Subject: Floor-mounted six-axis handling arm

Hello,

We load machine tools in contract machining shops. Our customers still lift castings by hand hoist, and we want a six-axis arm of our own to do it. We expect to sell 150 a year.

The heaviest part and gripper together weigh 50 kg. The usual load is 40 kg, with its centre of mass 100 mm in front of the tool flange. We also hang 20 kg of valve gear on the elbow. The wrist centre must reach 1.5 m from the upright axis, and the arm must serve stations over at least 300° of swing. A 120° swing with full load should take no more than 2.5 s, and repeatability should be ±0.2 mm.

The arm bolts to anchors that are already in the floor: four M16 on a 345 mm square. Grippers fit ISO 9409-1-100-6-M8. Supply is three-phase 380 V, 4.5 kW; the control cabinet stands apart and isn't part of this job.

The halls are dusty, with some coolant mist, and the arm must not drip oil on the parts. If the power fails, no axis may drop. After a two-week shutdown the arm must still know its position. A fitter should be able to change any motor on site in two hours. The site crane lifts 400 kg.

The arm without its cabinet should cost no more than €14,000 to make. The maker is an ordinary machine builder with machining, gear cutting, fabrication and painting in house. Foundries, forges, moulders, extruders, heat treaters and drive suppliers are all within a day's drive.

Please tell us plainly where a target can't be met.

Regards

---

**What the load asks of the shoulder**

The worst case is the arm stretched out level. With 610 mm from shoulder to elbow, a 180 mm offset and a 680 mm forearm, the wrist centre lies 610 + √(180² + 680²) = 1,313 mm from J2. J2 stands 220 mm ahead of J1, so the reach is 1,533 mm.

The flange is 250 mm beyond the wrist centre. With 50 kg centred 45 mm off it, the payload alone gives 490 N × 1.61 m = 790 N m at J2. The links add about 920 N m by estimate. J2 therefore needs about 1,710 N m, and this number rules the layout.

**Keeping weight off the far end**

| Question | Chosen | Alternative, and why it loses |
|---|---|---|
| Load on J2 | plain serial arm, larger reducer | A counterweight 0.6 m behind J2 that takes half the moment weighs 855 / (9.81 × 0.6) = 145 kg. The arm then passes 400 kg. |
| Wrist motors | behind the elbow, driving through nested shafts | In the wrist, their 11.1 kg moves out by 0.9 m and adds 98 N m. J3 then needs about 815 N m against 784. |
| J1 cables | loop round a solid reducer, motor on the axis | A hollow reducer puts the motor to one side and adds a gear pair. The loop already gives 340°, so the cost aim decides. |
| Lower arm | one beam on one side | A fork needs a second beam and two more bearings. The reducers' own main bearings take the tilting load; their ratings for it have still to be checked. |
| Links | sand castings | Milled from solid, most of each block becomes chips. At 150 a year patterns pay, and cores make the cable and gear rooms. |

**Six drives**

Rated torque is motor torque × ratio × 0.85, held to what the reducer bears. The motors of J1 to J3 are rated at 1,500 rpm. Their maker's torque curves must show that J2 and J3 carry the load at the speeds below, or the controller must slow them to 57 and 69°/s.

| Axis | Needs, N m | Has, N m | Speed | Motor at that speed |
|---|---|---|---|---|
| J1 | 1,100 to accelerate about 300 kg m² at 3.7 rad/s² | 1,100 | 70°/s | 1,820 rpm |
| J2 | 1,710 | 1,725 | 70°/s | 1,820 rpm |
| J3 | 715 | 784 | 138°/s | 2,967 rpm |
| J4 | 167, wrist bent square | 254 | 300°/s | 4,677 rpm |
| J5 | 167 with 50 kg at 45 mm | 167 | 223°/s | 4,470 rpm |
| J6 | 49 with 50 kg 100 mm off its axis | 167 | 333°/s | 3,497 rpm |

J1 and J2 use the same kind of cycloidal reducer (156:1), J5 and J6 another size (63:1), and the three wrist servos are alike. Fewer kinds serve the cost aim.

Cycloidal units also serve repeatability. The first gear pair of J5 has 0.24 mm of backlash at 63 mm radius. After 63:1 this is 0.06 mrad, or 0.02 mm at the load.

Every servo has a brake. J2's holds 20 × 156 = 3,120 N m and J3's 12 × 129 = 1,548 N m, both well above the load.

**Three shafts inside one another**

The wrist motors stand in an upright row, 96 mm apart, on a stepped plate. The middle one drives an 18 mm shaft straight through a jaw coupling. The others drive a 36 × 20 tube and a 56 × 38 tube through 44:84 spur gears. Each shaft has 1 mm of radial room in the next.

The pinions are 69 mm across and the motors' pilot bores 70 mm, so a motor comes out with its pinion on. The two inner shafts are each made in two lengths pressed together, which the lathe can hold.

**Walls and joints**

At the neck behind the wrist the forearm is about 96 mm across with a 6.5 mm wall. It sees about 195 N m / 38,000 mm³ = 5 MPa, so pouring sets the wall, not stress. The lower arm's two 8 mm flanks see about 12 MPa in bending at J2's rated torque. Twist of this one-sided beam matters more, and the repeatability test has to show it.

Iron is 2.6 times as heavy as aluminium. J2 has 1% in hand, so everything cast from the elbow outwards is aluminium.

**What each piece is made of**

| Pieces | Material | Process | What it asks of the shape |
|---|---|---|---|
| Base, turret, lower arm, stop bridge | ductile iron | sand cast, milled | 1° draft, machining stock on cut faces |
| Elbow housing, forearm, swinging body, cheek | A356 | sand cast, milled | the same; cored rooms in the first three |
| Drum guard, connector box and panel | steel DC01 | laser, bent or rolled | 1 and 2 mm sheet |
| Arm, side and elbow covers, lifting plates | aluminium 5052-H32 | laser; arm cover rolled, plates engraved | flat blanks |
| Cable bracket, cable tray | steel S235 | laser, bent | one or two simple bends |
| Motor plate | aluminium 6061-T6 | milled | inside corners for a 20 mm cutter |
| Nose ring, quill | aluminium 6061-T6 | turned | round, then drilled |
| Spur gears | 42CrMo4, tempered | turned, hobbed | teeth cut last, so no quench distorts them |
| Shafts, sleeves, idler pin, tool flange | C45 | turned | fast seal tracks hardened and ground |
| Stop pin | 42CrMo4 | turned | tough, so it bends and doesn't break |
| Battery board | FR4 | etched | flat |

Reducers, servos, mitre gears, bearings, seals, coupling and connectors are bought.

**A full turn, nearly**

Twelve leads, one for power and one for the encoder of each motor, run unbroken from the foot's sockets. They pass J1 in a 36 mm conduit that rolls over in a bend of about 100 mm radius. No cable crosses J4 to J6.

A sleeved 22 mm pin under the turret meets a nose on the stop bridge. Each is 32 mm wide and the pin stands at 210 mm radius, so they touch at 180 − asin(32 / 210) = 171°. J1's peak torque puts 3,300 / 0.21 = 16 kN on it. The pin should stay elastic to about 55 kN.

A 2,400 mAh cell feeds the encoders' turn counters at 0.2 mA, which gives 12,000 hours.

**Oil, grease and mist**

J1 to J3 run in grease. The elbow's gear room holds oil up to a level plug and has a breather. The forearm and wrist turn over, so they are closed and part-filled with semi-fluid grease. Lip seals, O-rings and flange sealant close the joints.

**Building and servicing it**

The turret goes on the base with its J1 reducer, then come the J1 motor, J2 drive and lower arm. The elbow is built on the bench with J3's drive and J4's reducer, then bolted on. The forearm follows with the two inner shafts, then the J5 gear, motor plate and wrist motors, then the swinging body, cheek and tool flange, and last the conduit clamps and arm cover. Every motor can be reached from outside and unplugs. J5's sits below the oil level, so the elbow is drained first. Each brake leaves with its motor, so from J2 outwards all that the joint carries must first hang taut from the site crane, with no part in the gripper.

**Against the brief**

- 50 kg payload: not yet shown at full reach. J2 has 1% in hand on estimated links, so these must be weighed; if they are heavier, the controller must hold J2 to a mean of 8 rpm, where it bears 1,932 N m. The load's centre must also lie within 45 mm of the flange when the flange axis is level, at a mean speed of 15 rpm on J3 and J5. Where will the centre of your 50 kg lie? At 100 mm J5 needs 490 × 0.35 + 22 = 194 N m. A reducer that turns slower bears more for the same life: at a mean of 8 rpm J5's has 167 × (15 / 8)^0.3 = 202 N m. J2 then needs 920 + 490 × 1.66 = 1,733 N m, so the controller must hold both joints to that mean.
- 40 kg at 100 mm: met at the wrist. J5 sees 392 × 0.35 + 22 = 159 N m of 167, enough even for a wrist a third heavier. This holds at a mean J5 speed of 15 rpm; a cycle that keeps J5 at top speed leaves about 127 N m, and misses it, so the controller must slow such a cycle. With the 20 kg on the elbow as well, J2 needs about 920 + 392 × 1.66 + 196 × 0.78 = 1,724 N m of 1,725 at full reach, so that is to be tested once the links are weighed; if they are heavier, J2 must keep to 8 rpm here too.
- 20 kg on the elbow: missed at full reach with 50 kg, where J2 is about 8% over its rating. That is the reducer's rating for J2 at top speed all the time. The controller must hold J2 to a mean of 8 rpm in such a cycle: its reducer, rated 1,600 N m at 15 rpm, then bears 1,600 × (15 / 8)^0.3 = 1,932 N m and its motor gives 15 × 156 × 0.85 = 1,989, against 1,733 + 153 = 1,886 with the load's centre at 100 mm. That leaves 2% on estimated links, so they must be weighed first. J3 needs about 715 + 490 × 0.055 + 196 × 0.17 = 775 N m of 784, which holds at a mean of 15 rpm; if the links are heavier, it must be held to 8 rpm too. Until then, shorten the reach by 150 mm or take 11 kg off the payload.
- Reach 1.5 m: met, 1,533 mm.
- Swing 300°: met, 340°.
- 120° in 2.5 s: about 2.0 s by calculation; to be tested, since the tilting load on J1's bearing may call for gentler acceleration.
- Repeatability ±0.2 mm: to be tested.
- Floor anchors and tool flange: the fit is met, with four 18 mm holes on a 345 mm square and six M8 on a 100 mm circle. The pull on the anchors has still to be worked out. What do yours bear?
- 380 V: met. 4.5 kW: to be tested. The motors add up to 7.9 kW, so the controller must keep them from peaking together.
- Dust, mist and drips: to be tested. The elbow's gear case is hard to feed beside the J3 barrel, so first castings are checked for leaks.
- No axis drops: met at rest by the brakes' ratings. J4's to J6's hold 374, 481 and 252 N m against 194, 194 and 49 with 50 kg at 100 mm. How far a moving axis runs on before its brake stops it is yet to be calculated.
- Position after two weeks: met, 336 of 12,000 hours.
- Motor change in two hours: to be tested.
- Crane limit 400 kg: met. The nominal mass is 300 kg; the links add up to about 326 kg, and the lifting eyes are sized for that. The arm may be lifted only folded, with a spreader beam and a steadying sling; in other poses it can roll over, so an engraved plate beside each eye shows the folded pose and the slinging; 74 kg are left for beam and slings.
- €14,000: not costed; it must be priced before release. Shared reducers and servos, the solid J1 reducer and sand castings serve it. The stops on J2 and J3 add to the cost.

Two more trade-offs: J2 and J3 have only the controller's limits, no buffers, so a safe end to their travel is missed. Both need fixed stops with buffers, sized for a crash at full speed and load. The energy, the buffers' stroke, where they strike and what the castings bear there have still to be worked out. The stops may cost some travel, but J3's must still let the arm fold fully for lifting. A crash into J1's stop at full speed and load bends the pin, which is then driven out and renewed; its socket opens slightly and is bored again for an oversize shank.

I have yet to put the stops on J2 and J3 into the model below. They hold up its release for safety.

design.py (build123d, millimetres) builds the pieces and their assembly, and ends with product, the parts list, where each made piece names the folder of its shop programs. Its other words: bodies: what moves as one, the first standing still; joins: how the copies of a body hold; joints: a tree, each at 0 in the pose drawn; couples: gears, screws, belts and cables; cables: drawn only; order: each copy with the way it comes from, and how far; show: about six seconds of the product at work; stands: false if it is held, hung or bolted down; mounted: what a wall, door or bench holds; yearly: how many are made in a year; spec: the ratings, loads, sizes and flows of such a product; drives: what moves each axis; tools: tool points with their payload; tolerances: datums, sizes and fits that matter, by piece. Part 1 of 5:

FILE: design.py
"""The arm points to -x, the large motors lie on the -y side."""

import math
from collections import namedtuple
from functools import cache

from build123d import *


# ---------------------------------------------------------------- axes
SHOULDER_X, SHOULDER_Z = -220, 533
AXES, ARM_LENGTH, ELBOW_OFFSET, FOREARM_LENGTH, FLANGE_REACH = 6, 610, 180, 680, 250
ARM_LEAN, WRIST_DROOP = 30, 45

# ---------------------------------------------------------------- standard parts
PITCH = {3: 0.5, 4: 0.7, 5: 0.8, 6: 1, 8: 1.25, 10: 1.5, 12: 1.75, 16: 2}
CLEARANCE = {3: 3.4, 4: 4.5, 5: 5.5, 6: 6.6, 8: 9, 10: 11, 12: 13.5}
COUNTERBORE = {6: 11, 8: 14.5, 10: 18, 12: 20}
CAP_HEAD = {3: (5.5, 2.5), 4: (7, 3), 5: (8.5, 4), 6: (10, 5), 8: (13, 6), 10: (16, 8), 12: (18, 10)}  # ISO 4762: head, key
BUTTON_HEAD = {4: (7.6, 2.2, 2.5), 5: (9.5, 2.75, 3)}  # ISO 7380: head, height, key
BEARINGS = {6802: (15, 24, 5), 6002: (15, 32, 9), 6006: (30, 55, 13), 6810: (50, 65, 7), 6910: (50, 72, 12)}
CIRCLIPS = {15: (14.3, 1, 2.2), 30: (28.6, 1.5, 3.5), 50: (47, 2, 5.1)}  # DIN 471: groove, thickness, width
BORE_CLIPS = {32: (33.7, 1.2, 3.2, 5.4), 55: (58, 2, 5, 6.8)}  # DIN 472: groove, thickness, width, height of the lugs
SNAP_RING = (24.5, 1, 1.75)  # SB 24, which has no lugs: groove, thickness, width
SHIMS, SHIM = {15: 21, 30: 42, 50: 62}, 1  # DIN 988
SPACER, HARD_WASHER = (15.1, 18, 3), (8.4, 15, 1.6)  # bore, outside, thickness; the washer to ISO 7092
Key = namedtuple("Key", "width height seat rise length")  # DIN 6885; seat and rise: the depths in shaft and hub
SHORT_KEY, LONG_KEY, MOTOR_KEY, MOTOR_KEY_AT = Key(5, 5, 3, 2.3, 12), Key(5, 5, 3, 2.3, 16), Key(6, 6, 3.5, 2.8, 25), 20
PITCH_KEY, ROLL_KEY = Key(8, 5, 3.1, 2, 18), Key(14, 6, 4, 2.1, 22)  # DIN 6885-3, the low keys for thin tubes
SEAL, ROLL_SEAL, TUBE_SEAL, SPIN_SEAL, PIVOT_SEAL = (35, 52, 7), (55, 72, 8), (35, 42, 4), (15, 24, 5), (52, 65, 8)  # shaft, seat, width
TRACK_MARGIN, TRACK_RAMP = 4, 2  # the hardened and ground track of a fast lip seal runs on this far beside the seal, and a ramp leads onto it
COVER_O_RING, O_RING_GROOVE = (170, 2.5), (3.4, 1.9)  # bore, cord; width, depth: squeezed 24 %, filled 76 %
SEALING_RING, DOWEL, CARRIER_DOWEL = 1, (6, 16), (10, 24)
DOWEL_SLOT = 1  # room, each way, of a dowel that stands in a slot
CLINCH_SHANK, STANDOFF_D = 5.4, 4.2
Eye = namedtuple("Eye", "thread shank collar collar_height outside inside height")
EYE = Eye(16, 27, 35, 12, 63, 35, 62)  # DIN 580 M16, one size up, since a pair of M12 is rated under the robot's weight
STOCK, DRAFT, LEAD = 3, 1, 0.8  # machining stock and draft of castings, lead-in of seats
CAST_EDGE, EDGE_BREAK, SHEET_BREAK = 1, 0.3, 0.2  # cut edges within a hand's reach, if not tumbled: against a rough cast skin, other milled ones, on sheet
CORNER = 10.5  # inside corners as a 20 mm end mill leaves them
SLIP, CLOSE_PLAY, PILOT_PLAY, PRESS, FIRM_PRESS, HEAVY_PRESS = 0.03, 0.05, 0.1, 0.025, 0.05, 0.07  # taken off, or added to, a shaft's diameter
BEARING_GRIP, SMALL_BEARING_GRIP = 0.02, 0.015  # N7 seats of the outer rings that are pressed in
END_FLOAT = 1  # behind the outer ring at a shaft's free end, for tolerances and heat
ZERO_NOTCH = (6, 4)  # width, depth: a 6 mm gauge enters the two notches of a joint when that axis is at zero

Servo = namedtuple("Servo", "frame flange pilot pilot_height circle screw shaft shaft_length shield cap cap_length")
BIG_SERVO = Servo(130, 12, 110, 5, 145, 8, 22, 55, 22, 88, 50)
WRIST_SERVO = Servo(80, 8, 70, 3, 90, 6, 19, 35, 14, 80, 30)
SHORT_MOTOR, LONG_MOTOR, WRIST_MOTOR = 198, 228, 156
POWER_SOCKET, ENCODER_SOCKET, SOCKET_D, SOCKET_END, PLUG_BEND = 110, 22, 28, 86, 113  # from the motor's tail; from its axis
PLUG_BOOT, SOCKET_BOSS = 84, (36, 67)  # the square boss under a socket: size, top
WRIST_SOCKETS = (66, 26)  # from the motor's tail

# Cycloidal reducers, measured back from the output face
Reducer = namedtuple("Reducer", "boss nose spigot flange flange_from flange_to spigot_to length circle screw screws carrier_screw ratio")
RV160 = Reducer(179, 10, 202, 238, 22, 50, 68, 104, 220, 10, 16, 10, 156)
RV80 = Reducer(140, 8, 160, 189, 18, 42, 58, 84, 175, 8, 16, 12, 129)
RV20 = Reducer(104, 5, 122, 145, 23, 43, 54, 65, 134, 6, 16, 8, 63)
MOTOR_PAD, MOTOR_GAP, MOTOR_WALL, PILOT_DEPTH, SEAL_DEPTH, SEAL_LIP, GEAR_SCREW_SEAT = 172, 41, 24, 6, 14, 44, 70  # from a large motor's face
MOTOR_PORT = 76  # grease port beside a large motor
ROLL_D, ROLL_OUTPUT_D, ROLL_OUTPUT, ROLL_LENGTH, ROLL_PILOT, ROLL_RATIO = 150, 152, 20, 63, 112, 49
ROLL_CRANK = (12, 65)

# ---------------------------------------------------------------- base
FOOT, FOOT_CORNER, FOOT_HEIGHT, ANCHORS, ANCHOR_D, FOOT_DOWEL = 390, 30, 25, 345, 18, 142
DRUM_R, DRUM_TOP, DRUM_SHEET, SHEET, DRUM_RING_TOP, DRUM_SCREW_Z, DRUM_STRAIGHT, DRUM_TAB_END = 186, 255, 1, 2, 42, 34, 6, 174
J1_FACE, PEDESTAL_TOP, PEDESTAL_ROOF, BASE_FLOOR = 184, 188, 160, 18
BOX_HALF, BOX_TOP, BOX_FRONT, BOX_SIDE_FRONT, BOX_KNEE, BOX_TIP = 113, 225, 194, 152, 296, (353, 61)
BOX_SCREW_X, BOX_SCREW_Z = 163, (37, 95, 153, 211)
DRAIN_ANGLE, DRAIN_Z, DRAIN_R = 60, 174, 101.5  # J1's grease drain
BRIDGE_FACE, BRIDGE_ARC, BRIDGE_BACK, BRIDGE_PARTING, BRIDGE_R, STOP_REACH, STOP_HALF = 174, 228, 192, 228, 190, 226, 16  # the wall between drum and box
BRIDGE_STOCK = 5.5  # on its sides at the parting; the draft leaves 2 at the sole
SOLE_X, FOOT_SCREW_SEAT, SOLE_SCREWS, SOLE_DOWEL = 135, 13, ((172, 95), (177, 70)), (180, 54)
LOOM_WAY, LEDGE = (40, 76), (148, 33, 15)  # half width, top; front, half width, thickness
TRAY_R, TRAY_ARC, TRAY_SHEET, TRAY_LIP, TRAY_SCREW = (128, 170), (-22, 76), 3, (5, 20, 25), (161, 24)  # lip: straight, length, angle
LANE_R, CLIP_ANGLES, CONDUIT_CLIP, LOOP_BEND = 147, (-12, -47), (44, 20, 26, 4), (-140, 122)  # J1's rolling loop; clip: outside, length, axis, floor; bend: angle, reach
PANEL, PANEL_WINDOW, PANEL_TAB, PANEL_BEND, PANEL_SCREW = (160, 216), (116, 176), (24, 18), 4, 14  # down the slope, across; the screws from the corners
PANEL_SOCKETS, BRAKE_SOCKET = ((27, -45), (27, 45)), (-38, 45)
CELL_SPOT, CELL, CELL_HOLDER = (-38, -45), (14.5, 50.5), (20, 46, 11)  # holder: thread, length behind and before the panel
BOARD, BOARD_THICKNESS, BOARD_AT, BOARD_HOLES, STANDOFF = (60, 60), 1.6, (245, -65), (50, 50), 10
BOARD_INLET, BOARD_PLUG = (-22, -8), (22, 0)
ARCH_X, ARCH_Y, ARCH_Z, FAN_CORNERS, LOOM_BEND, RISER_BEND = 226, (18, 94), (160, 200), ((48, 24), (76, 28)), 36, 60  # the loom's way through box and turret
SEATS = [(2, 10), (-6, 9.5), (9, 4.5), (-10.5, 4), (2.5, -1.5), (-10.5, -3), (-1.5, -11), (-7.5, -9), (10.5, -3.5), (-4.5, 2), (6, -9), (-4.5, -4)]  # of the twelve leads in the conduit's bore of 30
EARTH_STUD, EARTH_WASHER, EARTH_LUG = (145, 62), 0.7, (12, 0.8, 22)  # lug: ring, thickness, length

# ---------------------------------------------------------------- turret
RIM_R, RIM_BOTTOM, RIM_TOP, CUP_R, CUP_WALL, CUP_FLOOR = 198, 259, 285, 146, 12, 306
CUP_EDGE = [(-160, 636), (-125, 598), (-96, 553), (-60, 492), (10, 428), (70, 393), (135, 372), (215, 368)]
SHROUD_R, SHROUD_MOUTH, SHROUD_END, SHROUD_BORE, J2_FACE = 130, -76, 143, 116, 150
NECK_Y, NECK_RIB = (-66, 132), 16
J1_RING_R = 122  # round the seat of the J1 reducer
SHELF_X, SHELF_HALF, SHELF_TOP, REAR_EYE = 106, 146, 325, (128, -128)
SHELF_WALL, PAD_BLEND = 12, 28  # the shelf is cored out from below, and the J1 motor's pad is fed through its blend
EYE_BOSS, EYE_SPOT_FACE, EYE_SEAT, EYE_TAP = 36, 56, SHELF_TOP - 2, 30  # each eye's collar bears all round on its boss; the spot face takes in the shelf's corner
BLOCK_X, BLOCK_HALF, BLOCK_TOP, TURRET_GLAND = (120, 192), 74, 360, (160, 42)
CLIP_FACE, CLIP_BOSS, ENTRY_WAY = 282, 32, (134, 181, -62, 62)  # the harness's way into the block
LEAD_WINDOW, GROMMET_X, LEAD_LANES = (-56, -20, CUP_FLOOR + 2, CUP_FLOOR + 26), (133, 143), (-46, -30)
THROAT_WINDOW, THROAT_GROMMET_X, THROAT_LANE, THROAT_LEVELS = (-25, 45, 314, 364), (-141, -132), 14, (344, 330)
LEADS, WRIST_LEADS, LEAD_LEVELS, P_CLIP = (8, 6), (6.5, 5), (324, 314), (14, 12, 14, 2.3)  # clip: bore, width, reach, band with its lining
LUG_REACH, LUG_HALF, BUFFER_X, BUFFER = 230, 44, -210, (32, 24)
STOP_PIN, STOP_SHANK, DRIFT_HOLE, SLEEVE_STRETCH = 22, (28, 22), 8, 0.5  # elastic to 55 kN; beyond that it bends, takes up the rest and is renewed
PAD_Y, PAD_WIDTH, PAD_TOP, PAD_HOLES = 109, 28, 673, (-241, -192, -119)
FRONT_EYE = (PAD_HOLES[2], PAD_Y)
LIFT_PLATE, LIFT_PLATE_HOLES = (70, 26, 1), [(30, 0), (-30, 0)]  # length, width, thickness
LIFT_PLATES = [((-190, PAD_Y), PAD_TOP, 0), ((163, -34), BLOCK_TOP - 2, 90)]  # beside the front eye, over a spare thread, and beside the rear one: middle, height, turn
STOP_LUG = [(-218, PAD_Y), (-160, PAD_Y), (-206, PAD_Y + 54, 3)]

# ---------------------------------------------------------------- lower arm: z runs from J2 to J3
HUB_R, HUB_FACE, HUB_FLOOR, HUB_RECESS = 121, 145, 183, 88
HEAD_R, HEAD_OUTER_R, HEAD_FACE, HEAD_FLOOR, HEAD_RECESS, J3_FACE = 97, 85, 124, 166, 62, 128
BEAM = [(0, 106, 163), (100, 101, 164), (200, 95, 168), (300, 89, 171), (400, 84, 168), (500, 80, 159), (610, 76, 146)]  # z, half depth, y of the belly
ARM_BACK, BACK_RADIUS = [(-140, 222), (266, 291), (720, 191)], 400  # z, y of the outer face
ARM_WALL, ARM_LIP, CHANNEL_HALF, CHANNEL_FLOOR, FEED_RIB = 8, 14, 48, HUB_FLOOR + 12, 26
COVER_Z, COVER_HALF, COVER_NOTCHES = (112, 522), (90, 71), (200, 442)
COVER_SCREWS = [(124, 76), (350, 70), (508, 62)]  # z, half spacing
CLAMPS, CLAMP, CLAMP_SCREWS, CONDUIT_D = [(165, 222), (478, 196)], (66, 22, 48), 50, 36  # z and y of the seats; clamp size

# ---------------------------------------------------------------- elbow: from J3, x to the rear
ELBOW_REAR, ELBOW_NOSE, ELBOW_HALF, ELBOW_RISE, ELBOW_WALL, NOSE_R = 105, -312, 76, 150, 8, 90
ELBOW_ROWS = [(-190, 90, 91, 89), (-105, 87, 99, 74), (-40, 81, 126, 44), (25, 76, 150, 21)]  # x, half width, half height, corner
BARREL_R, BARREL_MOUTH, BARREL_END, BARREL_BORE, WEB_HALF = 104, -38, 122, 88, 25
WEB_WALL = 12  # the web is cored out from the room above it
LOAD_PADS, LOAD_PITCH, LOAD_PAD_WIDTH = (46, -213), 46, 28
HATCH, HATCH_DEPTH, HATCH_SCREWS = (43, 99, 129, 297), 2.5, [(x, z) for x in (51, 91) for z in (137, 213, 289)]
HATCH_WINDOW, BULKHEAD, BULKHEAD_BOSS = (59, 83, 148, 278), (28, 46), (22, 92)  # boss: its front, its diameter
NOSE_RING_END, NOSE_FLOOR, NOSE_SPIGOT, J4_FACE = -353, -318, 8, -381
MOTOR_FACES, MOTOR_PITCH, PLATE_STEP, PLATE_BOSS, PLATE_CORNER = (120, 150, 183), 96, 50, 84, 20  # J4, J5, J6
PLATE_SCREW_SEAT = 113
BRACKET_X, BRACKET_Z, BRACKET_SHEET, BRACKET_FLANGE = (110, 322), (34, 228), 4, (154, 46)
BRACKET_SCREWS, BRACKET_GLAND, AIR_PORT = [(135, z) for z in (70, 130, 190)], (232, 166), (195, 60)

# Wrist drive, x as on the elbow
SPUR_MODULE, PINION_TEETH, WHEEL_TEETH, BACKLASH = 1.5, 44, 84, 0.12  # a pinion passes through its motor's pilot
PINION_HUB, PINION_SPAN = 34, (5, 47, 63)  # from the motor's face
PINION_WASHER = (6.6, 28, 4)  # bore, outside, thickness: it bridges the pinion's bore
J4_WHEEL, J5_WHEEL = (47, 58, 72, 72), (80, 88, 102, 104)  # hub, teeth, teeth, hub
J4_TUBE, J5_TUBE, J6_BAR, SHAFT_D = (56, 38, 50), (36, 20, 30), 18, 15  # outside, bore, seats
J5_NECK = 34.5  # ahead of the quill's seal, which slides over it
J4_TUBE_SPAN, J4_KEYS, J5_END, J5_KEY, J6_END, J6_KEY = (-375, 78), (-342, 59.5), 122, 92, 146, 135
SPLICE, J5_SPLICE, J6_SPLICE = -260, (28, 35), (12, 25)  # d, length: each long shaft is two lengths pressed together, which the lathe can hold
SPLICE_KNURL = 10  # straight, at the root of the spin shaft's spigot: it bites in at any angle, and the plain tip centres the two lengths
COUPLING_D, COUPLING_HUBS, SPIDER_D = 40, ((124, 141), (153, 177)), (24.5, 28)

# ---------------------------------------------------------------- forearm and wrist: from the wrist centre
FOREARM_END, FOREARM_FLANGE, FOREARM_WALL = FOREARM_LENGTH + J4_FACE, 16, 7
FOREARM_ROOT, FOREARM_NECK = (262, 62), (0, 44.5)  # x, radius
WRIST_R, WRIST_BELL, WRIST_END, J5_SEAT = 52.5, 73.5, -73, 64
QUILL_D, QUILL_BORE, QUILL_SPIGOT, QUILL_FLANGE, QUILL_SPAN, QUILL_BEARINGS = 68, 48, 78, 102, (60, 246, 262, 272), 66
MODULE, SMALL_MITRE, BIG_MITRE = 2, (24, 10), (36, 12)  # teeth, face width
MITRE_HUB, J5_GEAR_HUB, J5_PINION_HUB = (18, 33), (26, 41), (38.5, 65)  # from the apex
J5_PINION_HUB_D = 42  # it turns inside the lugs of the quill's circlip
SLEEVE_SPAN, SLEEVE_D, SLEEVE_FLANGE, SLEEVE_SHOULDER = (34, 58, 66, 85, 98), 56, 80, PIVOT_SEAL[0]
PIVOT_FACE, CHEEK_FLOAT = 74, 0.4  # the support bearing centres the swinging body, so the cheek's recess has play and its dowel stands in a radial slot
SPUR_TEETH, SPUR_SPAN, IDLER_FACE, IDLER_BEARING, IDLER_SHANK = 38, (99, 113), 98, 100, (12, 10)
CROSS_PITCH = 2 * SPUR_MODULE * SPUR_TEETH
CASE_R, CASE_LENGTH, CASE_WAIST, CASE_RIM, CASE_INNER, CASE_FLOOR, CASE_FACE, SIDE_COVER = 63, 108, 60, 17, 76, 92, 117, 4
RIM_SCREWS, RIM_GROOVE = 6, 11.7  # from the case's outline to the cover's screws, and to the middle of its O-ring
HUMP = [(-82, 61, 62), (-56, 60, 66), (-32, 60, 76), (-4, 59, 78), (20, 54, 94), (44, 46, 116), (68, 34, 125)]  # y, half width, distance of its crown from J5
YOKE_SPAN, YOKE_HALF, J6_SEAT = (123, 170), 70, 185
YOKE_WAIST, YOKE_TAIL = 4, (-68, 58, 113, 130)  # from this y the yoke runs out as a rib on each side of the hump; its end: y, half width, top, bottom
CHEEK_R, CHEEK_INNER, CHEEK_OUTER, CHEEK_TOE, CHEEK_SLOPE = 71, 103, 131, 122, (74, 114)
FLANGE_D, FLANGE_NECK, FLANGE_LIPS, FLANGE_RECESS, FLANGE_CIRCLE = 125, 114, (3, 6), (63, 6), 100  # ISO 9409-1-100-6-M8


# ================================================================ planes, patterns and sketches
UP, DOWN = Plane.XY, Plane((0, 0, 0), (1, 0, 0), (0, 0, -1))
NEAR, FAR = Plane.XZ, Plane((0, 0, 0), (-1, 0, 0), (0, 1, 0))
BACK, FRONT = Plane.YZ, Plane((0, 0, 0), (0, -1, 0), (-1, 0, 0))
CUT = Mode.SUBTRACT


def sin(degrees):
    return math.sin(math.radians(degrees))


def cos(degrees):
    return math.cos(math.radians(degrees))


def tan(degrees):
    return math.tan(math.radians(degrees))


def shifted(plane, x=0, y=0, z=0):
    return Plane(plane.origin + Vector(x, y, z), plane.x_dir, plane.z_dir)


def spot(plane, height=0, point=(0, 0), turn=0):
    return plane.location * Pos(*point, height) * Rot(0, 0, turn)


def spots(plane, height, points):
    return [spot(plane, height, p) for p in points]


def polar(r, angle):
    return (r * cos(angle), r * sin(angle))


def ring(d, count, start=None):
    start = 180 / count if start is None else start
    return [polar(d / 2, start + 360 * k / count) for k in range(count)]


def grid(x, y):
    return [(a * x / 2, b * y / 2) for a, b in ((1, 1), (-1, 1), (-1, -1), (1, -1))]


def arcs(r, spread):
    return [polar(r, middle + a) for middle in (0, 180) for a in (-spread, 0, spread)]


def turn_points(points, angle):
    return [(x * cos(angle) - y * sin(angle), x * sin(angle) + y * cos(angle), *rest) for x, y, *rest in points]


def outline(points):
    """A polygon; a third number rounds that corner."""
    area = sum(a[0] * b[1] - a[1] * b[0] for a, b in zip(points, [*points[1:], points[0]]))
    with BuildSketch() as sketch:
        Polygon(*[p[:2] for p in (points if area > 0 else points[::-1])], align=None)
        for p in points:
            if len(p) > 2 and p[2]:
                fillet(sketch.vertices().sort_by_distance(p[:2])[0], p[2])
    return sketch.sketch


def box(x0, x1, y0, y1, corner=0):
    return outline([(x0, y0, corner), (x1, y0, corner), (x1, y1, corner), (x0, y1, corner)])


def square(size, corner=0):
    return box(-size / 2, size / 2, -size / 2, size / 2, corner)


def circles(d, points=((0, 0),)):
    with BuildSketch() as sketch:
        with Locations(*points):
            Circle(d / 2)
    return sketch.sketch


def slot(a, b, width):
    with BuildSketch() as sketch:
        SlotCenterPoint(((a[0] + b[0]) / 2, (a[1] + b[1]) / 2), b, width)
    return sketch.sketch


def hexagon(flats):
    return outline(ring(flats / cos(30), 6, 0))


def prism(sketch, z0, z1, plane=UP, mode=Mode.ADD, taper=0):
    return extrude(plane.offset(z0) * sketch, abs(z1 - z0), dir=plane.z_dir * math.copysign(1, z1 - z0), taper=taper, mode=mode)


def drafted(points, z0, z1, plane=UP, mode=Mode.ADD):
    """A convex polygon drawn from the parting to z0 and to z1, with draft."""
    def at(z):
        corners = []
        for before, p, after in zip([points[-1], *points], points, [*points[1:], points[0]]):
            u, v = (Vector(before[:2]) - Vector(p[:2])).normalized(), (Vector(after[:2]) - Vector(p[:2])).normalized()
            moved = Vector(p[:2]) + (u + v) * (abs(z) * tan(DRAFT) / u.cross(v).length)
            corners.append((moved.X, moved.Y, *p[2:]))
        return plane.offset(z) * outline(corners)

    return loft([at(z) for z in sorted({z0, 0, z1})], ruled=True, mode=mode)


def turned(profile, plane=UP, mode=Mode.ADD):
    """A profile of (radius, height) corners, revolved about the plane's normal."""
    return revolve(Plane(plane.origin, plane.x_dir, -plane.y_dir) * outline(profile), Axis(plane.origin, plane.z_dir), mode=mode)


def rod(*steps, bore=0):
    """The profile of stepped diameters: height, diameter, height, diameter, ..., height."""
    heights, sizes = steps[::2], steps[1::2]
    return [(bore / 2, heights[0]), *[(d / 2, z) for k, d in enumerate(sizes) for z in heights[k:k + 2]], (bore / 2, heights[-1])]


def broken(profile, size=0.5):
    """The profile with a chamfer on each outside corner; the edges of circlip grooves stay sharp."""
    way = sum(a[0] * b[1] - a[1] * b[0] for a, b in zip(profile, [*profile[1:], profile[0]]))
    corners = []
    for before, p, after in zip([profile[-1], *profile], profile, [*profile[1:], profile[0]]):
        u, v = Vector(before) - Vector(p), Vector(after) - Vector(p)
        if p[0] and v.cross(u).Z * way > 0 and abs(u.X + v.X) > 3.2 * size and abs(u.Y + v.Y) > 2.6 * size and abs(u.dot(v)) < 1e-6:
            corners += [tuple(Vector(p) + w.normalized() * size)[:2] for w in (u, v)]
        else:
            corners.append(p)
    return corners


def bent(path, thickness, radius):
    """The section of a strip that follows the path with its metal on the left; radius: inside each bend."""
    points, left, right = [Vector(p) for p in path], [], []
    for k, p in enumerate(points):
        u, v = [(b - a).normalized() for a, b in (points[max(k - 1, 0):][:2], points[min(k, len(points) - 2):][:2])]
        q = p + Vector(-u.Y - v.Y, u.X + v.X) * (thickness / (1 + u.dot(v)))
        turn = u.cross(v).Z
        right.append((p.X, p.Y, radius + thickness * (turn > 0) if abs(turn) > 1e-6 else 0))
        left.append((q.X, q.Y, radius + thickness * (turn < 0) if abs(turn) > 1e-6 else 0))
    return outline(right + left[::-1])


def half_tooth(module, teeth, r):
    """Half the angle that an involute tooth takes at radius r, in degrees."""
    angle = math.acos(min(module * teeth / 2 * cos(20) / r, 1))
    return math.degrees((math.pi / 2 - BACKLASH / module) / teeth + tan(20) - math.radians(20) - math.tan(angle) + angle)


def gear(module, teeth):
    root, tip = module * (teeth / 2 - 1.25), module * (teeth / 2 + 1)
    radii = (root, (root + tip) / 2, tip)
    corners = [[polar(r, 360 * k / teeth + side * half_tooth(module, teeth, r)) for r in radii[::-side]] for k in range(teeth) for side in (-1, 1)]
    with BuildSketch() as sketch:
        with BuildLine():
            for flank, following in zip(corners, [*corners[1:], corners[0]]):
                ThreePointArc(*flank)
                Line(flank[-1], following[0])
        make_face()
    return sketch.sketch


def keyway(bore, z0, z1, key):
    prism(box(0, bore / 2 + key.rise, -key.width / 2, key.width / 2), z0, z1, mode=CUT)


def key_seat(d, middle, key):
    half = (key.length - key.width) / 2
    prism(slot((0, middle - half), (0, middle + half), key.width), d / 2 - key.seat, d / 2 + 1, BACK, CUT)


def key_place(d, middle, key):
    return spot(BACK, d / 2 - key.seat, (0, middle), 90)


def groove(d, face, way):
    """Heights and diameters of a circlip's groove, for a ring that bears on a part at face and lies that way from it."""
    floor, thickness, _ = CIRCLIPS[d]
    return (min(face, face + way * (thickness + 0.1)), floor, max(face, face + way * (thickness + 0.1)))


# ================================================================ machined features
# Each lies on a plane whose normal points at the tool; floor and top are heights on it.
Bore = namedtuple("Bore", "d floor top rough at lead", defaults=(0, (0, 0), 0))  # rough: the hole that is there; lead: height of a seat's chamfered mouth
Collar = namedtuple("Collar", "d floor top rough")  # all that lies between d and the larger rough diameter
Flat = namedtuple("Flat", "x0 x1 y0 y1 floor top")
Holes = namedtuple("Holes", "kind d top depth points pitch", defaults=(0,))  # kind: drill, tap, ream or sink
Slot = namedtuple("Slot", "start end width floor top")
Groove = namedtuple("Groove", "shape inset width floor top")  # closed; its middle runs along the edge of shape(inset)
Rim = namedtuple("Rim", "shape face")  # the chamfer round the cast outline of a cut face
Side = namedtuple("Side", "plane cuts")


def seat(d, floor, mouth, rough=0, at=(0, 0)):
    return Bore(d, floor, mouth + 1, rough, at, mouth)


def floating_seat(bearing, floor, mouth, rough):
    return seat(BEARINGS[bearing][1], floor - END_FLOAT, mouth, rough)


def tight(bearing):
    outside = BEARINGS[bearing][1]
    return outside - (BEARING_GRIP if outside > 30 else SMALL_BEARING_GRIP)


def tapped(d, top, depth, points, pitch=0):
    return Holes("tap", d, top, depth, points, pitch or PITCH[d])


def drilled(d, top, depth, points):
    return Holes("drill", d, top, depth, points)


def reamed(d, top, depth, points):
    return Holes("ream", d, top, depth, points)


def sunk(d, top, floor, points):
    return Holes("sink", d, top, top - floor, points)


def zero_notch(r0, r1, angle, face, at=(0, 0)):
    width, depth = ZERO_NOTCH
    return Slot(*[(at[0] + x, at[1] + y) for x, y in (polar(r0, angle), polar(r1, angle))], width, face - depth, face + 1)


def pilot(holes):
    """Diameter and full depth of the drill that goes first."""
    if holes.kind == "tap":
        return round(holes.d - holes.pitch + 0.01, 1), holes.depth + 2 * holes.pitch
    return (holes.d - 0.2, holes.depth + 1) if holes.kind == "ream" else (holes.d, holes.depth)


def hole_profile(holes):
    d, depth = pilot(holes)
    top, r = holes.top, holes.d / 2
    tip = [] if holes.kind == "sink" or d > 25 else [(0, top - depth - d / 2 / tan(70))]
    step = [(d / 2, top - holes.depth), (d / 2, top - depth)] if d < holes.d else []
    return [(0, top + 0.5), (r, top + 0.5), (r, top - holes.depth), *step, *(tip or [(0, top - depth)])]


def cutters(plane, c):
    if isinstance(c, Flat):
        return [prism(box(*c[:4], CORNER), c.floor, c.top, plane, Mode.PRIVATE)]
    if isinstance(c, Slot):
        return [prism(slot(*c[:3]), c.floor, c.top, plane, Mode.PRIVATE)]
    if isinstance(c, Groove):
        return [prism(c.shape(c.inset - c.width / 2) - c.shape(c.inset + c.width / 2), c.floor, c.top, plane, Mode.PRIVATE)]
    if isinstance(c, Rim):
        outside, low, high = offset(c.shape, CAST_EDGE, mode=Mode.PRIVATE), c.face - 2 * CAST_EDGE, c.face + 0.5
        return [prism(outside, low, high, plane, Mode.PRIVATE) - prism(outside, low, high, plane, Mode.PRIVATE, taper=45)]
    if isinstance(c, Collar):
        return [turned(rod(c.floor, c.rough, c.top, bore=c.d), plane, Mode.PRIVATE)]
    if isinstance(c, Bore):
        r = c.d / 2
        mouth = [(r, c.lead - LEAD), (r + LEAD, c.lead), (r + LEAD, c.top)] if c.lead else [(r, c.top)]
        return [turned([(0, c.floor), (r, c.floor), *mouth, (0, c.top)], Plane(spot(plane, 0, c.at)), Mode.PRIVATE)]
    hole = turned(hole_profile(c), mode=Mode.PRIVATE)
    return [place * hole for place in spots(plane, 0, c.points)]


def machine(*sides):
    """Cuts the faces, seats and holes of each side from the piece that is being built."""
    add([cutter for plane, cuts in sides for c in cuts for cutter in cutters(plane, c)], mode=CUT)


def edges_between(part, first, second):
    """The edges of the part that lie on the skins of both bodies."""
    skins = [body.shell() for body in (first, second)]
    return [e for e in part.edges() if all(skin.distance_to(e @ 0.5) < 0.01 for skin in skins)]


# ---------------------------------------------------------------- hole patterns
CLUSTERS = [p for a in (-90, 30, 150) for p in turn_points([(47, 0), (76, 0), (61.5, 15), (61.5, -15)], a)]
CASE_THREAD = {RV160: 22, RV80: 18, RV20: 17}
CARRIER_HOLES = {RV160: CLUSTERS, RV80: arcs(48, 28), RV20: arcs(41, 28)}
CARRIER_DOWELS = {RV160: [polar(72, 195), polar(72, 345)], RV80: [(0, 56), (0, -50)], RV20: [(0, 41)]}
MAIN_PORT_R = 45
GREASE_PORT = {RV160: [polar(MAIN_PORT_R, 210)], RV80: [polar(30, -90)], RV20: [(0, 0)]}
NOSE_SCREWS, ROLL_CASE_SCREWS, FOREARM_SCREWS = ring(166, 12), ring(134, 16), ring(139, 16)
QUILL_SCREWS, SLEEVE_SCREWS = ring(91, 6), ring(69, 4)
PLATE_SCREWS, PLATE_DOWELS = grid(116, 256) + grid(128, 140), [(-62, 100), (62, -100)]
MOTOR_SPOTS = [(0, MOTOR_PITCH), (0, -MOTOR_PITCH), (0, 0)]
YOKE_SCREWS, YOKE_DOWELS = [(x, -s) for s in (137, 157) for x in (-50, 0, 50)], [(-25, -147), (25, -147)]
BRIDGE_SCREWS, BRIDGE_DOWELS, TRAY_SCREWS = ([(x, side * y) for x, y in points for side in (1, -1)] for points in (SOLE_SCREWS, [SOLE_DOWEL], [TRAY_SCREW]))
SIDE_COVER_SCREWS = [*(polar(CASE_R - RIM_SCREWS, a) for a in (36, 144)), *((side * (CASE_WAIST - RIM_SCREWS), -CASE_LENGTH / 2) for side in (-1, 1)),
                     *((x, z - CASE_LENGTH) for x, z in (polar(CASE_R - RIM_SCREWS, a) for a in (216, 324)))]


def case_holes(unit):
    return ring(unit.circle, unit.screws)


def motor_holes(servo, at=(0, 0)):
    return [(at[0] + x, at[1] + y) for x, y in ring(servo.circle, 4)]


def case_seat(unit, face, rough):
    """Where a reducer's case bolts down, with its flange at that height."""
    return [seat(unit.spigot, face - unit.spigot_to + unit.flange_to - 1, face, rough), tapped(unit.screw, face, CASE_THREAD[unit], case_holes(unit))]


def wrist_seat(face):
    """The same for a wrist reducer, with room bored for its tail."""
    rough = RV20.spigot - 2 * STOCK - 4
    return [*case_seat(RV20, face, rough), Bore(rough + 4, face + RV20.flange_to - RV20.length + 2, face + RV20.flange_to - RV20.spigot_to, rough)]


def dowel_slots(face, points, at=(0, 0)):
    """Each dowel is pressed into its carrier and stands in a radial slot of the link, so it takes torque and leaves the centring to the spigot"""
    d, length = CARRIER_DOWEL
    return [Slot(*[tuple(Vector(at) + p + p.normalized() * way * DOWEL_SLOT)[:2] for way in (-1, 1)], d + SLIP, face - length / 2 - 1, face + 0.5) for p in map(Vector, points)]


def hole_and_slot(face, depth, first, second):
    """For two dowels far apart: the second stands in a slot that points at the first, so both go in"""
    way = (Vector(second) - Vector(first)).normalized() * DOWEL_SLOT
    return [reamed(DOWEL[0], face, depth, [first]), Slot(*[tuple(Vector(second) + way * k)[:2] for k in (-1, 1)], DOWEL[0], face - depth, face + 0.5)]


def sunk_case_seat(unit, face, mouth):
    """The same at the bottom of a cored well."""
    well, rough = unit.flange + 2, unit.spigot - 2 * STOCK
    return [Bore(well, face + STOCK + 1, mouth + 1, well - 2 * STOCK), Bore(well, face, face + STOCK + 2, rough), *case_seat(unit, face, rough)]


def motor_seat(face, port=(0, MOTOR_PORT), square_pad=False):
    """Pad, pilot, shaft seal and threads for a large servo, and the grease port beside it."""
    half = BIG_SERVO.frame / 2 + 2
    pad = Flat(-half, half, -MOTOR_PAD / 2 - 2, MOTOR_PAD / 2 + 2, face, face + STOCK + 1) if square_pad else Bore(MOTOR_PAD, face, face + STOCK + 1, 36)
    return [pad, seat(BIG_SERVO.pilot, face - PILOT_DEPTH, face, 36), seat(SEAL[1], face - SEAL_DEPTH, face - PILOT_DEPTH, 36),
            Bore(SEAL_LIP, face - MOTOR_WALL - 2, face - SEAL_DEPTH + 1, 36), tapped(BIG_SERVO.screw, face, 16, motor_holes(BIG_SERVO)),
            tapped(10, face, 10, [port], 1), drilled(8.5, face, MOTOR_WALL + 8, [port])]


def gear_room(unit, face):
    """The cored room between a reducer's flange at that height and its motor's wall, as (radius, height) corners."""
    r, floor = unit.spigot / 2, face - (unit.length - unit.flange_to) - MOTOR_GAP + MOTOR_WALL
    flat = max(r - 25, MOTOR_PORT - 7)
    return [(r - STOCK, face + STOCK), (r - STOCK, floor + r - STOCK - flat, 6), (flat, floor, 6), (18, floor)]


# ================================================================ base
J1_SEAT = J1_FACE + RV160.flange_to
J1_MOTOR = J1_FACE + RV160.length + MOTOR_GAP
J1_PLANE = Plane((0, 0, 0), (0, -1, 0), (0, 0, -1))
DRUM_SCREW_PLANES, J1_SCREWS, J1_DOWELS = (FAR, FRONT, NEAR), turn_points(CLUSTERS, 90), turn_points(CARRIER_DOWELS[RV160], 90)
BASE_CLIP, TURRET_CLIP = (polar(LANE_R, angle) for angle in CLIP_ANGLES)
FOOT_RIMS = [Rim(square(FOOT + 1 - 2 * (z + STOCK) * tan(DRAFT), FOOT_CORNER), z) for z in (0, FOOT_HEIGHT)]
BASE_UNDER = Side(DOWN, [
    Flat(-FOOT / 2 - 12, FOOT / 2 + 12, -FOOT / 2 - 12, FOOT / 2 + 12, 0, STOCK + 1), FOOT_RIMS[0],
    drilled(ANCHOR_D, 0, FOOT_HEIGHT + STOCK, grid(ANCHORS, ANCHORS)),
    reamed(10, 0, FOOT_HEIGHT + STOCK, [(FOOT_DOWEL, ANCHORS / 2), (-FOOT_DOWEL, -ANCHORS / 2)]),
    drilled(CLEARANCE[12], 0, FOOT_HEIGHT + STOCK, BRIDGE_SCREWS), sunk(COUNTERBORE[12], 0, -FOOT_SCREW_SEAT, BRIDGE_SCREWS)])
BASE_SPOT_FACES = Side(DOWN, [sunk(COUNTERBORE[10], -PEDESTAL_ROOF, -PEDESTAL_ROOF - 3, J1_SCREWS)])
BASE_TOP = Side(UP, [
    Bore(216, PEDESTAL_TOP, PEDESTAL_TOP + STOCK + 1), seat(RV160.boss, J1_FACE, PEDESTAL_TOP), drilled(CLEARANCE[10], J1_FACE, J1_FACE - PEDESTAL_ROOF + 2, J1_SCREWS),
    drilled(6, J1_FACE, J1_FACE - DRAIN_Z + 2, [polar(MAIN_PORT_R, DRAIN_ANGLE)]), *dowel_slots(J1_FACE, J1_DOWELS)])
DRAIN = Plane((0, 0, DRAIN_Z), (*polar(1, DRAIN_ANGLE + 90), 0), (*polar(1, DRAIN_ANGLE), 0))
BASE_DRAIN = Side(DRAIN, [drilled(6, DRAIN_R, DRAIN_R - MAIN_PORT_R + 1, [(0, 0)]), tapped(8, DRAIN_R, 12, [(0, 0)], 1)])
BASE_RING = Side(UP, [
    Collar(2 * DRUM_R, FOOT_HEIGHT, DRUM_RING_TOP + 1, 540), Flat(SOLE_X - 5, FOOT / 2, -135, 135, FOOT_HEIGHT, FOOT_HEIGHT + STOCK + 1), FOOT_RIMS[1],
    tapped(6, FOOT_HEIGHT, 13, [EARTH_STUD]), tapped(5, FOOT_HEIGHT, 10, [BASE_CLIP]), reamed(DOWEL[0], FOOT_HEIGHT, 9, BRIDGE_DOWELS)])
BASE_RADIAL = [Side(plane, [tapped(5, DRUM_R, 10.5, [(0, DRUM_SCREW_Z)])]) for plane in DRUM_SCREW_PLANES]


@cache
def base_casting():
    top, half = FOOT_HEIGHT + STOCK, FOOT / 2
    with BuildPart() as base:
        drafted([(x, y, FOOT_CORNER) for x, y in grid(FOOT + 1, FOOT + 1)], 0, top + STOCK, shifted(UP, z=-STOCK))
        turned([(0, BASE_FLOOR), (169, BASE_FLOOR, 4), (170, top + 1), (0, top + 1)], mode=CUT)
        with BuildPart():  # the ring that carries the drum, open to the connector box
            turned([(169, 17), (DRUM_R + STOCK + 0.5, 17), (DRUM_R + STOCK, DRUM_RING_TOP), (172, DRUM_RING_TOP, 3)])
            prism(outline([(116, 0), (114, 50), (half + 10, 50), (half + 10, 0)]), -half, half, NEAR, CUT)
        drafted([(SOLE_X, -120, 6), (half - 8, -120, 6), (half - 8, 120, 6), (SOLE_X, 120, 6)], 0, top - 17, shifted(UP, z=17))
        turned([(0, 17), (132, 17), (132, 18.5), (122, 20, 6), (99, PEDESTAL_TOP + STOCK), (0, PEDESTAL_TOP + STOCK)])
        turned([(0, -STOCK), (115, -STOCK), (89, PEDESTAL_ROOF, 3), (0, PEDESTAL_ROOF)], mode=CUT)
    return base.part


def make_base():
    with BuildPart() as base:
        add(base_casting())
        machine(BASE_TOP, BASE_UNDER, BASE_SPOT_FACES, BASE_RING, BASE_DRAIN, *BASE_RADIAL)
    return base.part


# ================================================================ stop bridge: J1's stop, the back of the drum and the front of the box
BRIDGE_SOLE = Side(DOWN, [
    Flat(SOLE_X, BRIDGE_BACK + 5, -BOX_HALF - 10, BOX_HALF + 10, -FOOT_HEIGHT, -FOOT_HEIGHT + STOCK + 1), tapped(12, -FOOT_HEIGHT, 26, BRIDGE_SCREWS), reamed(DOWEL[0], -FOOT_HEIGHT, 8, BRIDGE_DOWELS)])
BRIDGE_TOP_SIDE = Side(UP, [
    Flat(LEDGE[0] - 12, TRAY_R[1] + 1, -LEDGE[1] - 11, LEDGE[1] + 11, BRIDGE_PARTING, BRIDGE_PARTING + STOCK + 1), tapped(5, BRIDGE_PARTING, 9, TRAY_SCREWS),
    zero_notch(BRIDGE_R - 2, STOP_REACH + 5, 0, DRUM_TOP)])
BRIDGE_SIDES = [Side(plane, [Flat(*sorted((way * SOLE_X, way * (BRIDGE_BACK + 11))), FOOT_HEIGHT - 11, DRUM_TOP + 11, BOX_HALF, BOX_HALF + BRIDGE_STOCK + 1),
                             tapped(5, BOX_HALF, 10.5, [(way * BOX_SCREW_X, z) for z in BOX_SCREW_Z])]) for plane, way in ((NEAR, 1), (FAR, -1))]


def bridge_outline():
    """The wall at the parting: flat toward the box, and a smooth hollow with run-in ends toward the conduit."""
    half = BOX_HALF + BRIDGE_STOCK
    with BuildSketch() as sketch:
        add(outline([(BRIDGE_BACK, -half, 6), (BRIDGE_BACK, half, 6), (BOX_SIDE_FRONT, half), (BOX_SIDE_FRONT - 20, half - 40), (BOX_SIDE_FRONT - 20, 40 - half), (BOX_SIDE_FRONT, -half)]))
        add(circles(2 * BRIDGE_ARC, [(BRIDGE_FACE - BRIDGE_ARC, 0)]), mode=CUT)
        fillet(sketch.vertices().group_by(Axis.X)[0], 6)
    return sketch.sketch


@cache
def bridge_casting():
    (way, roof), (front, half, thick) = LOOM_WAY, LEDGE
    with BuildPart() as bridge:
        prism(bridge_outline(), BRIDGE_PARTING, FOOT_HEIGHT - STOCK, taper=DRAFT)
        with BuildSketch(mode=Mode.PRIVATE) as rail:  # it fills the gap under the turret's rim, and carries the nose
            add(bridge_outline())
            Circle(BRIDGE_R, mode=Mode.INTERSECT)
            fillet(rail.vertices().filter_by(lambda v: abs(v.Y) > BOX_HALF), 2.5)
            add(box(BRIDGE_R - 5, STOP_REACH, -STOP_HALF, STOP_HALF, 4))
            fillet(rail.vertices().filter_by(lambda v: abs(abs(v.Y) - STOP_HALF) < 0.01 and v.X < BRIDGE_R), 6)
        prism(rail.sketch, BRIDGE_PARTING, DRUM_TOP, taper=DRAFT)
        wall = bridge.part
        ledge = drafted([(front, -half, 6), (BRIDGE_R - 5, -half), (BRIDGE_R - 5, half), (front, half, 6)], -thick, STOCK, shifted(UP, z=BRIDGE_PARTING))
        fillet([e for e in edges_between(bridge, wall, ledge) if e.center().Z < BRIDGE_PARTING - thick + 1], 3)
        prism(outline([(-way - 2, 0), (way + 2, 0), (way, roof, 20), (-way, roof, 20)]), SOLE_X, STOP_REACH, BACK, CUT)
    return bridge.part


def make_stop_bridge():
    with BuildPart() as bridge:
        add(bridge_casting())
        machine(BRIDGE_SOLE, BRIDGE_TOP_SIDE, *BRIDGE_SIDES)
    return bridge.part


# ================================================================ turret
def pad_outline():
    """The pad on the shroud, which swells to a boss under the front eye."""
    with BuildSketch() as sketch:
        add(slot((PAD_HOLES[0], PAD_Y), FRONT_EYE, PAD_WIDTH))
        add(circles(EYE_BOSS, [FRONT_EYE]))
        fillet(sketch.vertices().filter_by(lambda v: PAD_HOLES[1] < v.X < FRONT_EYE[0]), EYE_BOSS)
    return sketch.sketch


J2_SEAT = J2_FACE - RV160.flange_to
J2_MOTOR = J2_FACE - RV160.length - MOTOR_GAP
J2_FAR, J2_NEAR = (shifted(plane, SHOULDER_X, 0, SHOULDER_Z) for plane in (FAR, NEAR))
TURRET_PAD = pad_outline()
STOP_FACE, STOP_SPOT, CLIP_SPOT = -RIM_BOTTOM - 1, (BUFFER_X, 0), (TURRET_CLIP[0], -TURRET_CLIP[1])

TURRET_UNDER = Side(DOWN, [
    Bore(256, -J1_SEAT, -J1_SEAT + STOCK + 1, 190), *case_seat(RV160, -J1_SEAT, RV160.spigot - 2 * STOCK),
    Bore(BUFFER[0] + 4, STOP_FACE, STOP_FACE + STOCK, 0, STOP_SPOT), seat(STOP_SHANK[0], STOP_FACE - STOP_SHANK[1], STOP_FACE, 0, STOP_SPOT), drilled(DRIFT_HOLE, STOP_FACE - STOP_SHANK[1], 6, [STOP_SPOT]),
    Bore(CLIP_BOSS + 4, -CLIP_FACE, -CLIP_FACE + 2 * STOCK, 0, CLIP_SPOT), tapped(5, -CLIP_FACE, 10, [CLIP_SPOT]), zero_notch(DRUM_R + 2, RIM_R + 5, 0, -RIM_BOTTOM)])
TURRET_TOP = Side(UP, [
    *motor_seat(J1_MOTOR, (0, -MOTOR_PORT), square_pad=True), tapped(5, J1_MOTOR, 10, [(0, MOTOR_PORT)]),
    Flat(PAD_HOLES[0] - 20, PAD_HOLES[2] + 20, PAD_Y - 20, PAD_Y + 56, PAD_TOP, PAD_TOP + STOCK + 1),
    tapped(8, PAD_TOP, 10, [(x, PAD_Y) for x in PAD_HOLES[:2]]), tapped(EYE.thread, PAD_TOP, EYE_TAP, [FRONT_EYE]),
    Bore(EYE_SPOT_FACE, EYE_SEAT, SHELF_TOP + 2, 0, REAR_EYE), tapped(EYE.thread, EYE_SEAT, EYE_TAP, [REAR_EYE]),
    Bore(52, BLOCK_TOP - 2, BLOCK_TOP + 16, 0, TURRET_GLAND), tapped(36, BLOCK_TOP - 2, 15, [TURRET_GLAND], 1.5),
    Flat(CUP_R + 2, BLOCK_X[1] + 12, -BLOCK_HALF - 12, BLOCK_HALF + 12, BLOCK_TOP - 2, BLOCK_TOP + 2),
    *[tapped(4, z, 6, [(x + dx, y + dy) for dx, dy in turn_points(LIFT_PLATE_HOLES, turn)]) for (x, y), z, turn in LIFT_PLATES]])
TURRET_ARM_SIDE = Side(J2_FAR, [
    Flat(-50, 10, SHROUD_R - 34, SHROUD_R + 1, SHROUD_END, STOP_LUG[2][1] + 1), Bore(2 * SHROUD_R - 3, SHROUD_END, SHROUD_END + STOCK + 1, 2 * SHROUD_R - 19),
    *sunk_case_seat(RV160, J2_SEAT, SHROUD_END), zero_notch(RV160.flange / 2 - 2, SHROUD_R + 3, 0, SHROUD_END)])
TURRET_MOTOR_SIDE = Side(J2_NEAR, motor_seat(-J2_MOTOR))


def shroud_profile():
    return [(0, SHROUD_MOUTH), (SHROUD_R + SHROUD_MOUTH * tan(DRAFT), SHROUD_MOUTH, 6), (SHROUD_R, 0), (SHROUD_R - SHROUD_END * tan(DRAFT), SHROUD_END + STOCK), (0, SHROUD_END + STOCK)]


def above_cup():
    """All that lies over the cup's sloping edge, seen from the side."""
    with BuildSketch() as sketch:
        with BuildLine():
            Spline(*CUP_EDGE)
            Polyline(CUP_EDGE[-1], (CUP_EDGE[-1][0], 760), (CUP_EDGE[0][0], 760), CUP_EDGE[0])
        make_face()
    return sketch.sketch


@cache
def turret_cup():
    with BuildPart() as cup:
        turned([(0, RIM_BOTTOM), (RIM_R, RIM_BOTTOM, 3), (RIM_R, RIM_TOP - 2, 13), (CUP_R + 12, RIM_TOP + 7, 24), (CUP_R, 345, 90), (CUP_R - 1, 700), (0, 700)])
    return cup.part


@cache
def turret_outer():
    chin = SHOULDER_X + polar(SHROUD_R - 5, 225)[0], SHOULDER_Z + polar(SHROUD_R - 5, 225)[1]
    with BuildPart() as turret:
        add(turret_cup())
        with BuildPart():  # the neck under the shroud
            drafted([chin, (-150, RIM_TOP - 6), (0, RIM_TOP - 6), (0, 600), (SHOULDER_X, 600)], -NECK_Y[1], -NECK_Y[0], NEAR)
            prism(outline([(NECK_Y[1] + 1, 400), (NECK_Y[1] - 42, RIM_TOP - 7), (NECK_Y[1] + 1, RIM_TOP - 7)]), -320, 10, BACK, CUT)
            fillet(edges().filter_by(lambda e: e.bounding_box().min.Y < NECK_Y[0] + 0.1 > e.bounding_box().max.Y and e.center().X < -200 and e.center().Z < chin[1]), 7)
        prism(above_cup(), -RIM_R, RIM_R, NEAR, CUT)
        shroud = turned(shroud_profile(), J2_FAR)
        with BuildPart():  # the shelf for the rear lifting eye
            drafted([(SHELF_X, RIM_TOP - 16), (RIM_R + 9, RIM_TOP - 16), (RIM_R + 9, SHELF_TOP + 2.2), (SHELF_X, SHELF_TOP + 2.2, 4)], -SHELF_HALF, SHELF_HALF, NEAR)
            prism(circles(2 * RIM_R - 2) + circles(EYE_BOSS, [REAR_EYE]), RIM_BOTTOM, BLOCK_TOP, mode=Mode.INTERSECT)
        with BuildPart():  # the block through which the harness rises
            drafted([(BLOCK_X[0], RIM_TOP), (RIM_R + 9, RIM_TOP), (RIM_R + 9, BLOCK_TOP + 0.8), (BLOCK_X[0], BLOCK_TOP + 0.8)], -BLOCK_HALF, BLOCK_HALF, NEAR)
            turned(rod(RIM_BOTTOM, 2 * BLOCK_X[1] + 6, BLOCK_TOP + 5), mode=Mode.INTERSECT)
            fillet(edges().filter_by(lambda e: e.bounding_box().max.Z > SHELF_TOP and abs(e.center().Y) > 1 and e.center().X > BLOCK_X[0] + 5), 6)
        with BuildPart() as lug:  # for the J1 buffer
            prism(outline([(-LUG_REACH, -LUG_HALF + 14, 14), (-170, -LUG_HALF - 8), (-170, LUG_HALF + 8), (-LUG_REACH, LUG_HALF - 14, 14)]), RIM_BOTTOM, RIM_TOP + 1)
            fillet(edges().group_by(Axis.Z)[-1], 8)
        pad = prism(TURRET_PAD, SHOULDER_Z + 40, PAD_TOP + STOCK)
        prism(outline(STOP_LUG), SHOULDER_Z + HUB_R - 10, PAD_TOP + STOCK)
        turned([(0, J1_SEAT - STOCK), (J1_RING_R, J1_SEAT - STOCK), (J1_RING_R + 1, RIM_BOTTOM + 1), (0, RIM_BOTTOM + 1)])
        fillet(edges_between(turret, lug.part, turret_cup()), 8)
        fillet(edges_between(turret, pad, shroud), 6)
    return turret.part


@cache
def turret_room():
    inside = CUP_R - CUP_WALL
    with BuildPart() as room:
        turned([(0, J1_MOTOR + STOCK), (84, J1_MOTOR + STOCK), (88, CUP_FLOOR, PAD_BLEND), (inside, CUP_FLOOR, 8), (inside, 720), (0, 720)])
        turned([(0, SHROUD_MOUTH - 9), (SHROUD_R - 1.5, SHROUD_MOUTH - 9), (SHROUD_R + 0.5, 0), (SHROUD_R - 1, SHROUD_END), (0, SHROUD_END)], J2_FAR, CUT)
        prism(slot((PAD_HOLES[0], PAD_Y), (PAD_HOLES[2], PAD_Y), PAD_WIDTH + 1), SHOULDER_Z, 730, mode=CUT)
        turned([(0, -J1_SEAT + 12), (RV160.spigot / 2 - STOCK, -J1_SEAT + 12), *gear_room(RV160, -J1_SEAT)[1:], (18, -J1_MOTOR - 9), (0, -J1_MOTOR - 9)], DOWN)
        turned([(124, RIM_BOTTOM - 4), (RIM_R - CUP_WALL, RIM_BOTTOM - 4), (RIM_R - CUP_WALL, 273, 6), (152, 279, 10), (142, 294, 6), (122.5, 294, 6)])
        prism(circles(CLIP_BOSS, [TURRET_CLIP]), CLIP_FACE - STOCK, 296, mode=CUT)
        prism(box(*ENTRY_WAY, 12), RIM_BOTTOM, 297)
        with BuildPart():  # the hollow under the shelf, which leaves a boss for the eye bolt
            rim, roof, floor = RIM_R - SHELF_WALL, SHELF_TOP - SHELF_WALL, CUP_FLOOR - CUP_WALL
            turned([(inside, RIM_BOTTOM), (rim, RIM_BOTTOM), (rim, roof, 6), (CUP_R + 1, roof, 6), (CUP_R + 1, floor, 4), (inside, floor)])
            prism(box(SHELF_X + SHELF_WALL, RIM_R, SHELF_WALL - SHELF_HALF, SHELF_HALF - SHELF_WALL, 6), RIM_BOTTOM, SHELF_TOP, mode=Mode.INTERSECT)
            prism(circles(EYE_BOSS, [REAR_EYE]), RIM_BOTTOM, SHELF_TOP, mode=CUT)
        wall = J2_MOTOR - STOCK
        turned([(0, SHROUD_MOUTH - 4), (SHROUD_BORE + 6, SHROUD_MOUTH - 4), (SHROUD_BORE + 1, SHROUD_MOUTH + 4, 8), (SHROUD_BORE, wall + 8, 8), (87, wall + 8, 4), (84, wall), (18, wall),
                *gear_room(RV160, J2_SEAT)[::-1], (RV160.flange / 2 - 2, J2_SEAT + STOCK), (RV160.flange / 2 - 2, SHROUD_END + 9), (0, SHROUD_END + 9)], J2_FAR)
        prism(box(-58, -8, SHOULDER_Z - 45, SHOULDER_Z + 55, 12), -130, -80, BACK)  # window behind the J2 motor
        prism(box(GROMMET_X[1], *ENTRY_WAY[1:], 12), 295, BLOCK_TOP - 14)  # harness way
        with BuildPart():  # except at the grommet's seat its corners reach to the cup, so the walls stay even
            prism(box(ENTRY_WAY[0], TURRET_GLAND[0], *ENTRY_WAY[2:], 4), 295, BLOCK_TOP - 14)
            prism(circles(2 * CUP_R - 1), RIM_TOP, BLOCK_TOP, mode=CUT)
            prism(box(0, RIM_R, -BLOCK_HALF, 0), RIM_TOP, LEAD_WINDOW[3] + 2, mode=CUT)
        prism(box(*LEAD_WINDOW, 8), 104, 160, BACK)
        prism(box(*THROAT_WINDOW, 12), -175, -115, BACK)  # way for the J2 leads
    return room.part


@cache
def turret_throat():
    """The pocket between the neck's two ribs."""
    with BuildPart() as throat:
        prism(outline([(NECK_Y[0] + NECK_RIB, RIM_TOP), (NECK_Y[1] - 40 - NECK_RIB, RIM_TOP), (NECK_Y[1] - NECK_RIB, 400, 30), (NECK_Y[1] - NECK_RIB, 480), (NECK_Y[0] + NECK_RIB, 480)]), -330, -100, BACK)
        turned([(0, 250), (RIM_R + 60, 250), (RIM_R + 60, RIM_TOP + 6), (CUP_R + 16, RIM_TOP + 10, 24), (CUP_R + 1, 345, 90), (CUP_R + 1, 700), (0, 700)], mode=CUT)
        prism(circles(2 * SHROUD_R + 2), SHROUD_MOUTH, SHROUD_END, J2_FAR, CUT)
    return throat.part


def make_turret():
    with BuildPart() as turret:
        add(turret_outer())
        add(turret_room(), mode=CUT)
        add(turret_throat(), mode=CUT)
        machine(TURRET_UNDER, TURRET_TOP, TURRET_ARM_SIDE, TURRET_MOTOR_SIDE)
    return turret.part


# ================================================================ lower arm
HEAD_FAR = shifted(FAR, z=ARM_LENGTH)
ALONG_ARM = Plane((0, 0, 0), (0, 0, 1), (-1, 0, 0))  # its x is the arm's z, its y the arm's y


def on_head(points):
    return [(x, z + ARM_LENGTH) for x, z in points]


def back_y(z):
    (z0, y0), (z1, y1) = ARM_BACK[:2] if z < ARM_BACK[1][0] else ARM_BACK[1:]
    return y0 + (y1 - y0) * (z - z0) / (z1 - z0)


def back_plane(z):
    """The outer face at z, on one of its two flats."""
    return Plane((0, back_y(z), z), (-1, 0, 0), (0, 1, back_y(z) - back_y(z + 1)))


def beyond_back(depth=0):
    (z0, y0), (z1, y1), (z2, y2) = ARM_BACK
    return outline([(z0, y0 - depth), (z1, y1 - depth, BACK_RADIUS), (z2, y2 - depth), (z2, 340), (z0, 340)])


CLAMP_HOLES = [[(side * CLAMP_SCREWS / 2, z) for side in (1, -1)] for z, _ in CLAMPS]
HUB_SCREW_SEAT, HEAD_SCREW_SEAT = HUB_FLOOR - 11, HEAD_FLOOR - 13
ARM_INNER_SIDE = Side(NEAR, [
    Bore(2 * HUB_R + 6, -HUB_FACE, -HUB_FACE + STOCK + 1), seat(RV160.boss, -J2_FACE, -HUB_FACE),
    Bore(2 * HEAD_R + 12, -HEAD_FACE, -HEAD_FACE + STOCK + 1, 0, (0, ARM_LENGTH)), seat(RV80.boss, -J3_FACE, -HEAD_FACE, 0, (0, ARM_LENGTH)),
    drilled(CLEARANCE[10], -J2_FACE, HUB_FLOOR - J2_FACE, CLUSTERS), drilled(CLEARANCE[RV80.carrier_screw], -J3_FACE, HEAD_FLOOR - J3_FACE, on_head(CARRIER_HOLES[RV80])),
    drilled(6, -J2_FACE, 24, [(-x, z) for x, z in GREASE_PORT[RV160]]), drilled(6, -J3_FACE, 30, on_head(GREASE_PORT[RV80])),
    *dowel_slots(-J2_FACE, CARRIER_DOWELS[RV160]), *dowel_slots(-J3_FACE, CARRIER_DOWELS[RV80], (0, ARM_LENGTH)),
    zero_notch(HUB_R - 10, HUB_R + 5, 180, -HUB_FACE), zero_notch(HEAD_R - 10, HEAD_R + 5, 0, -HEAD_FACE, (0, ARM_LENGTH))])
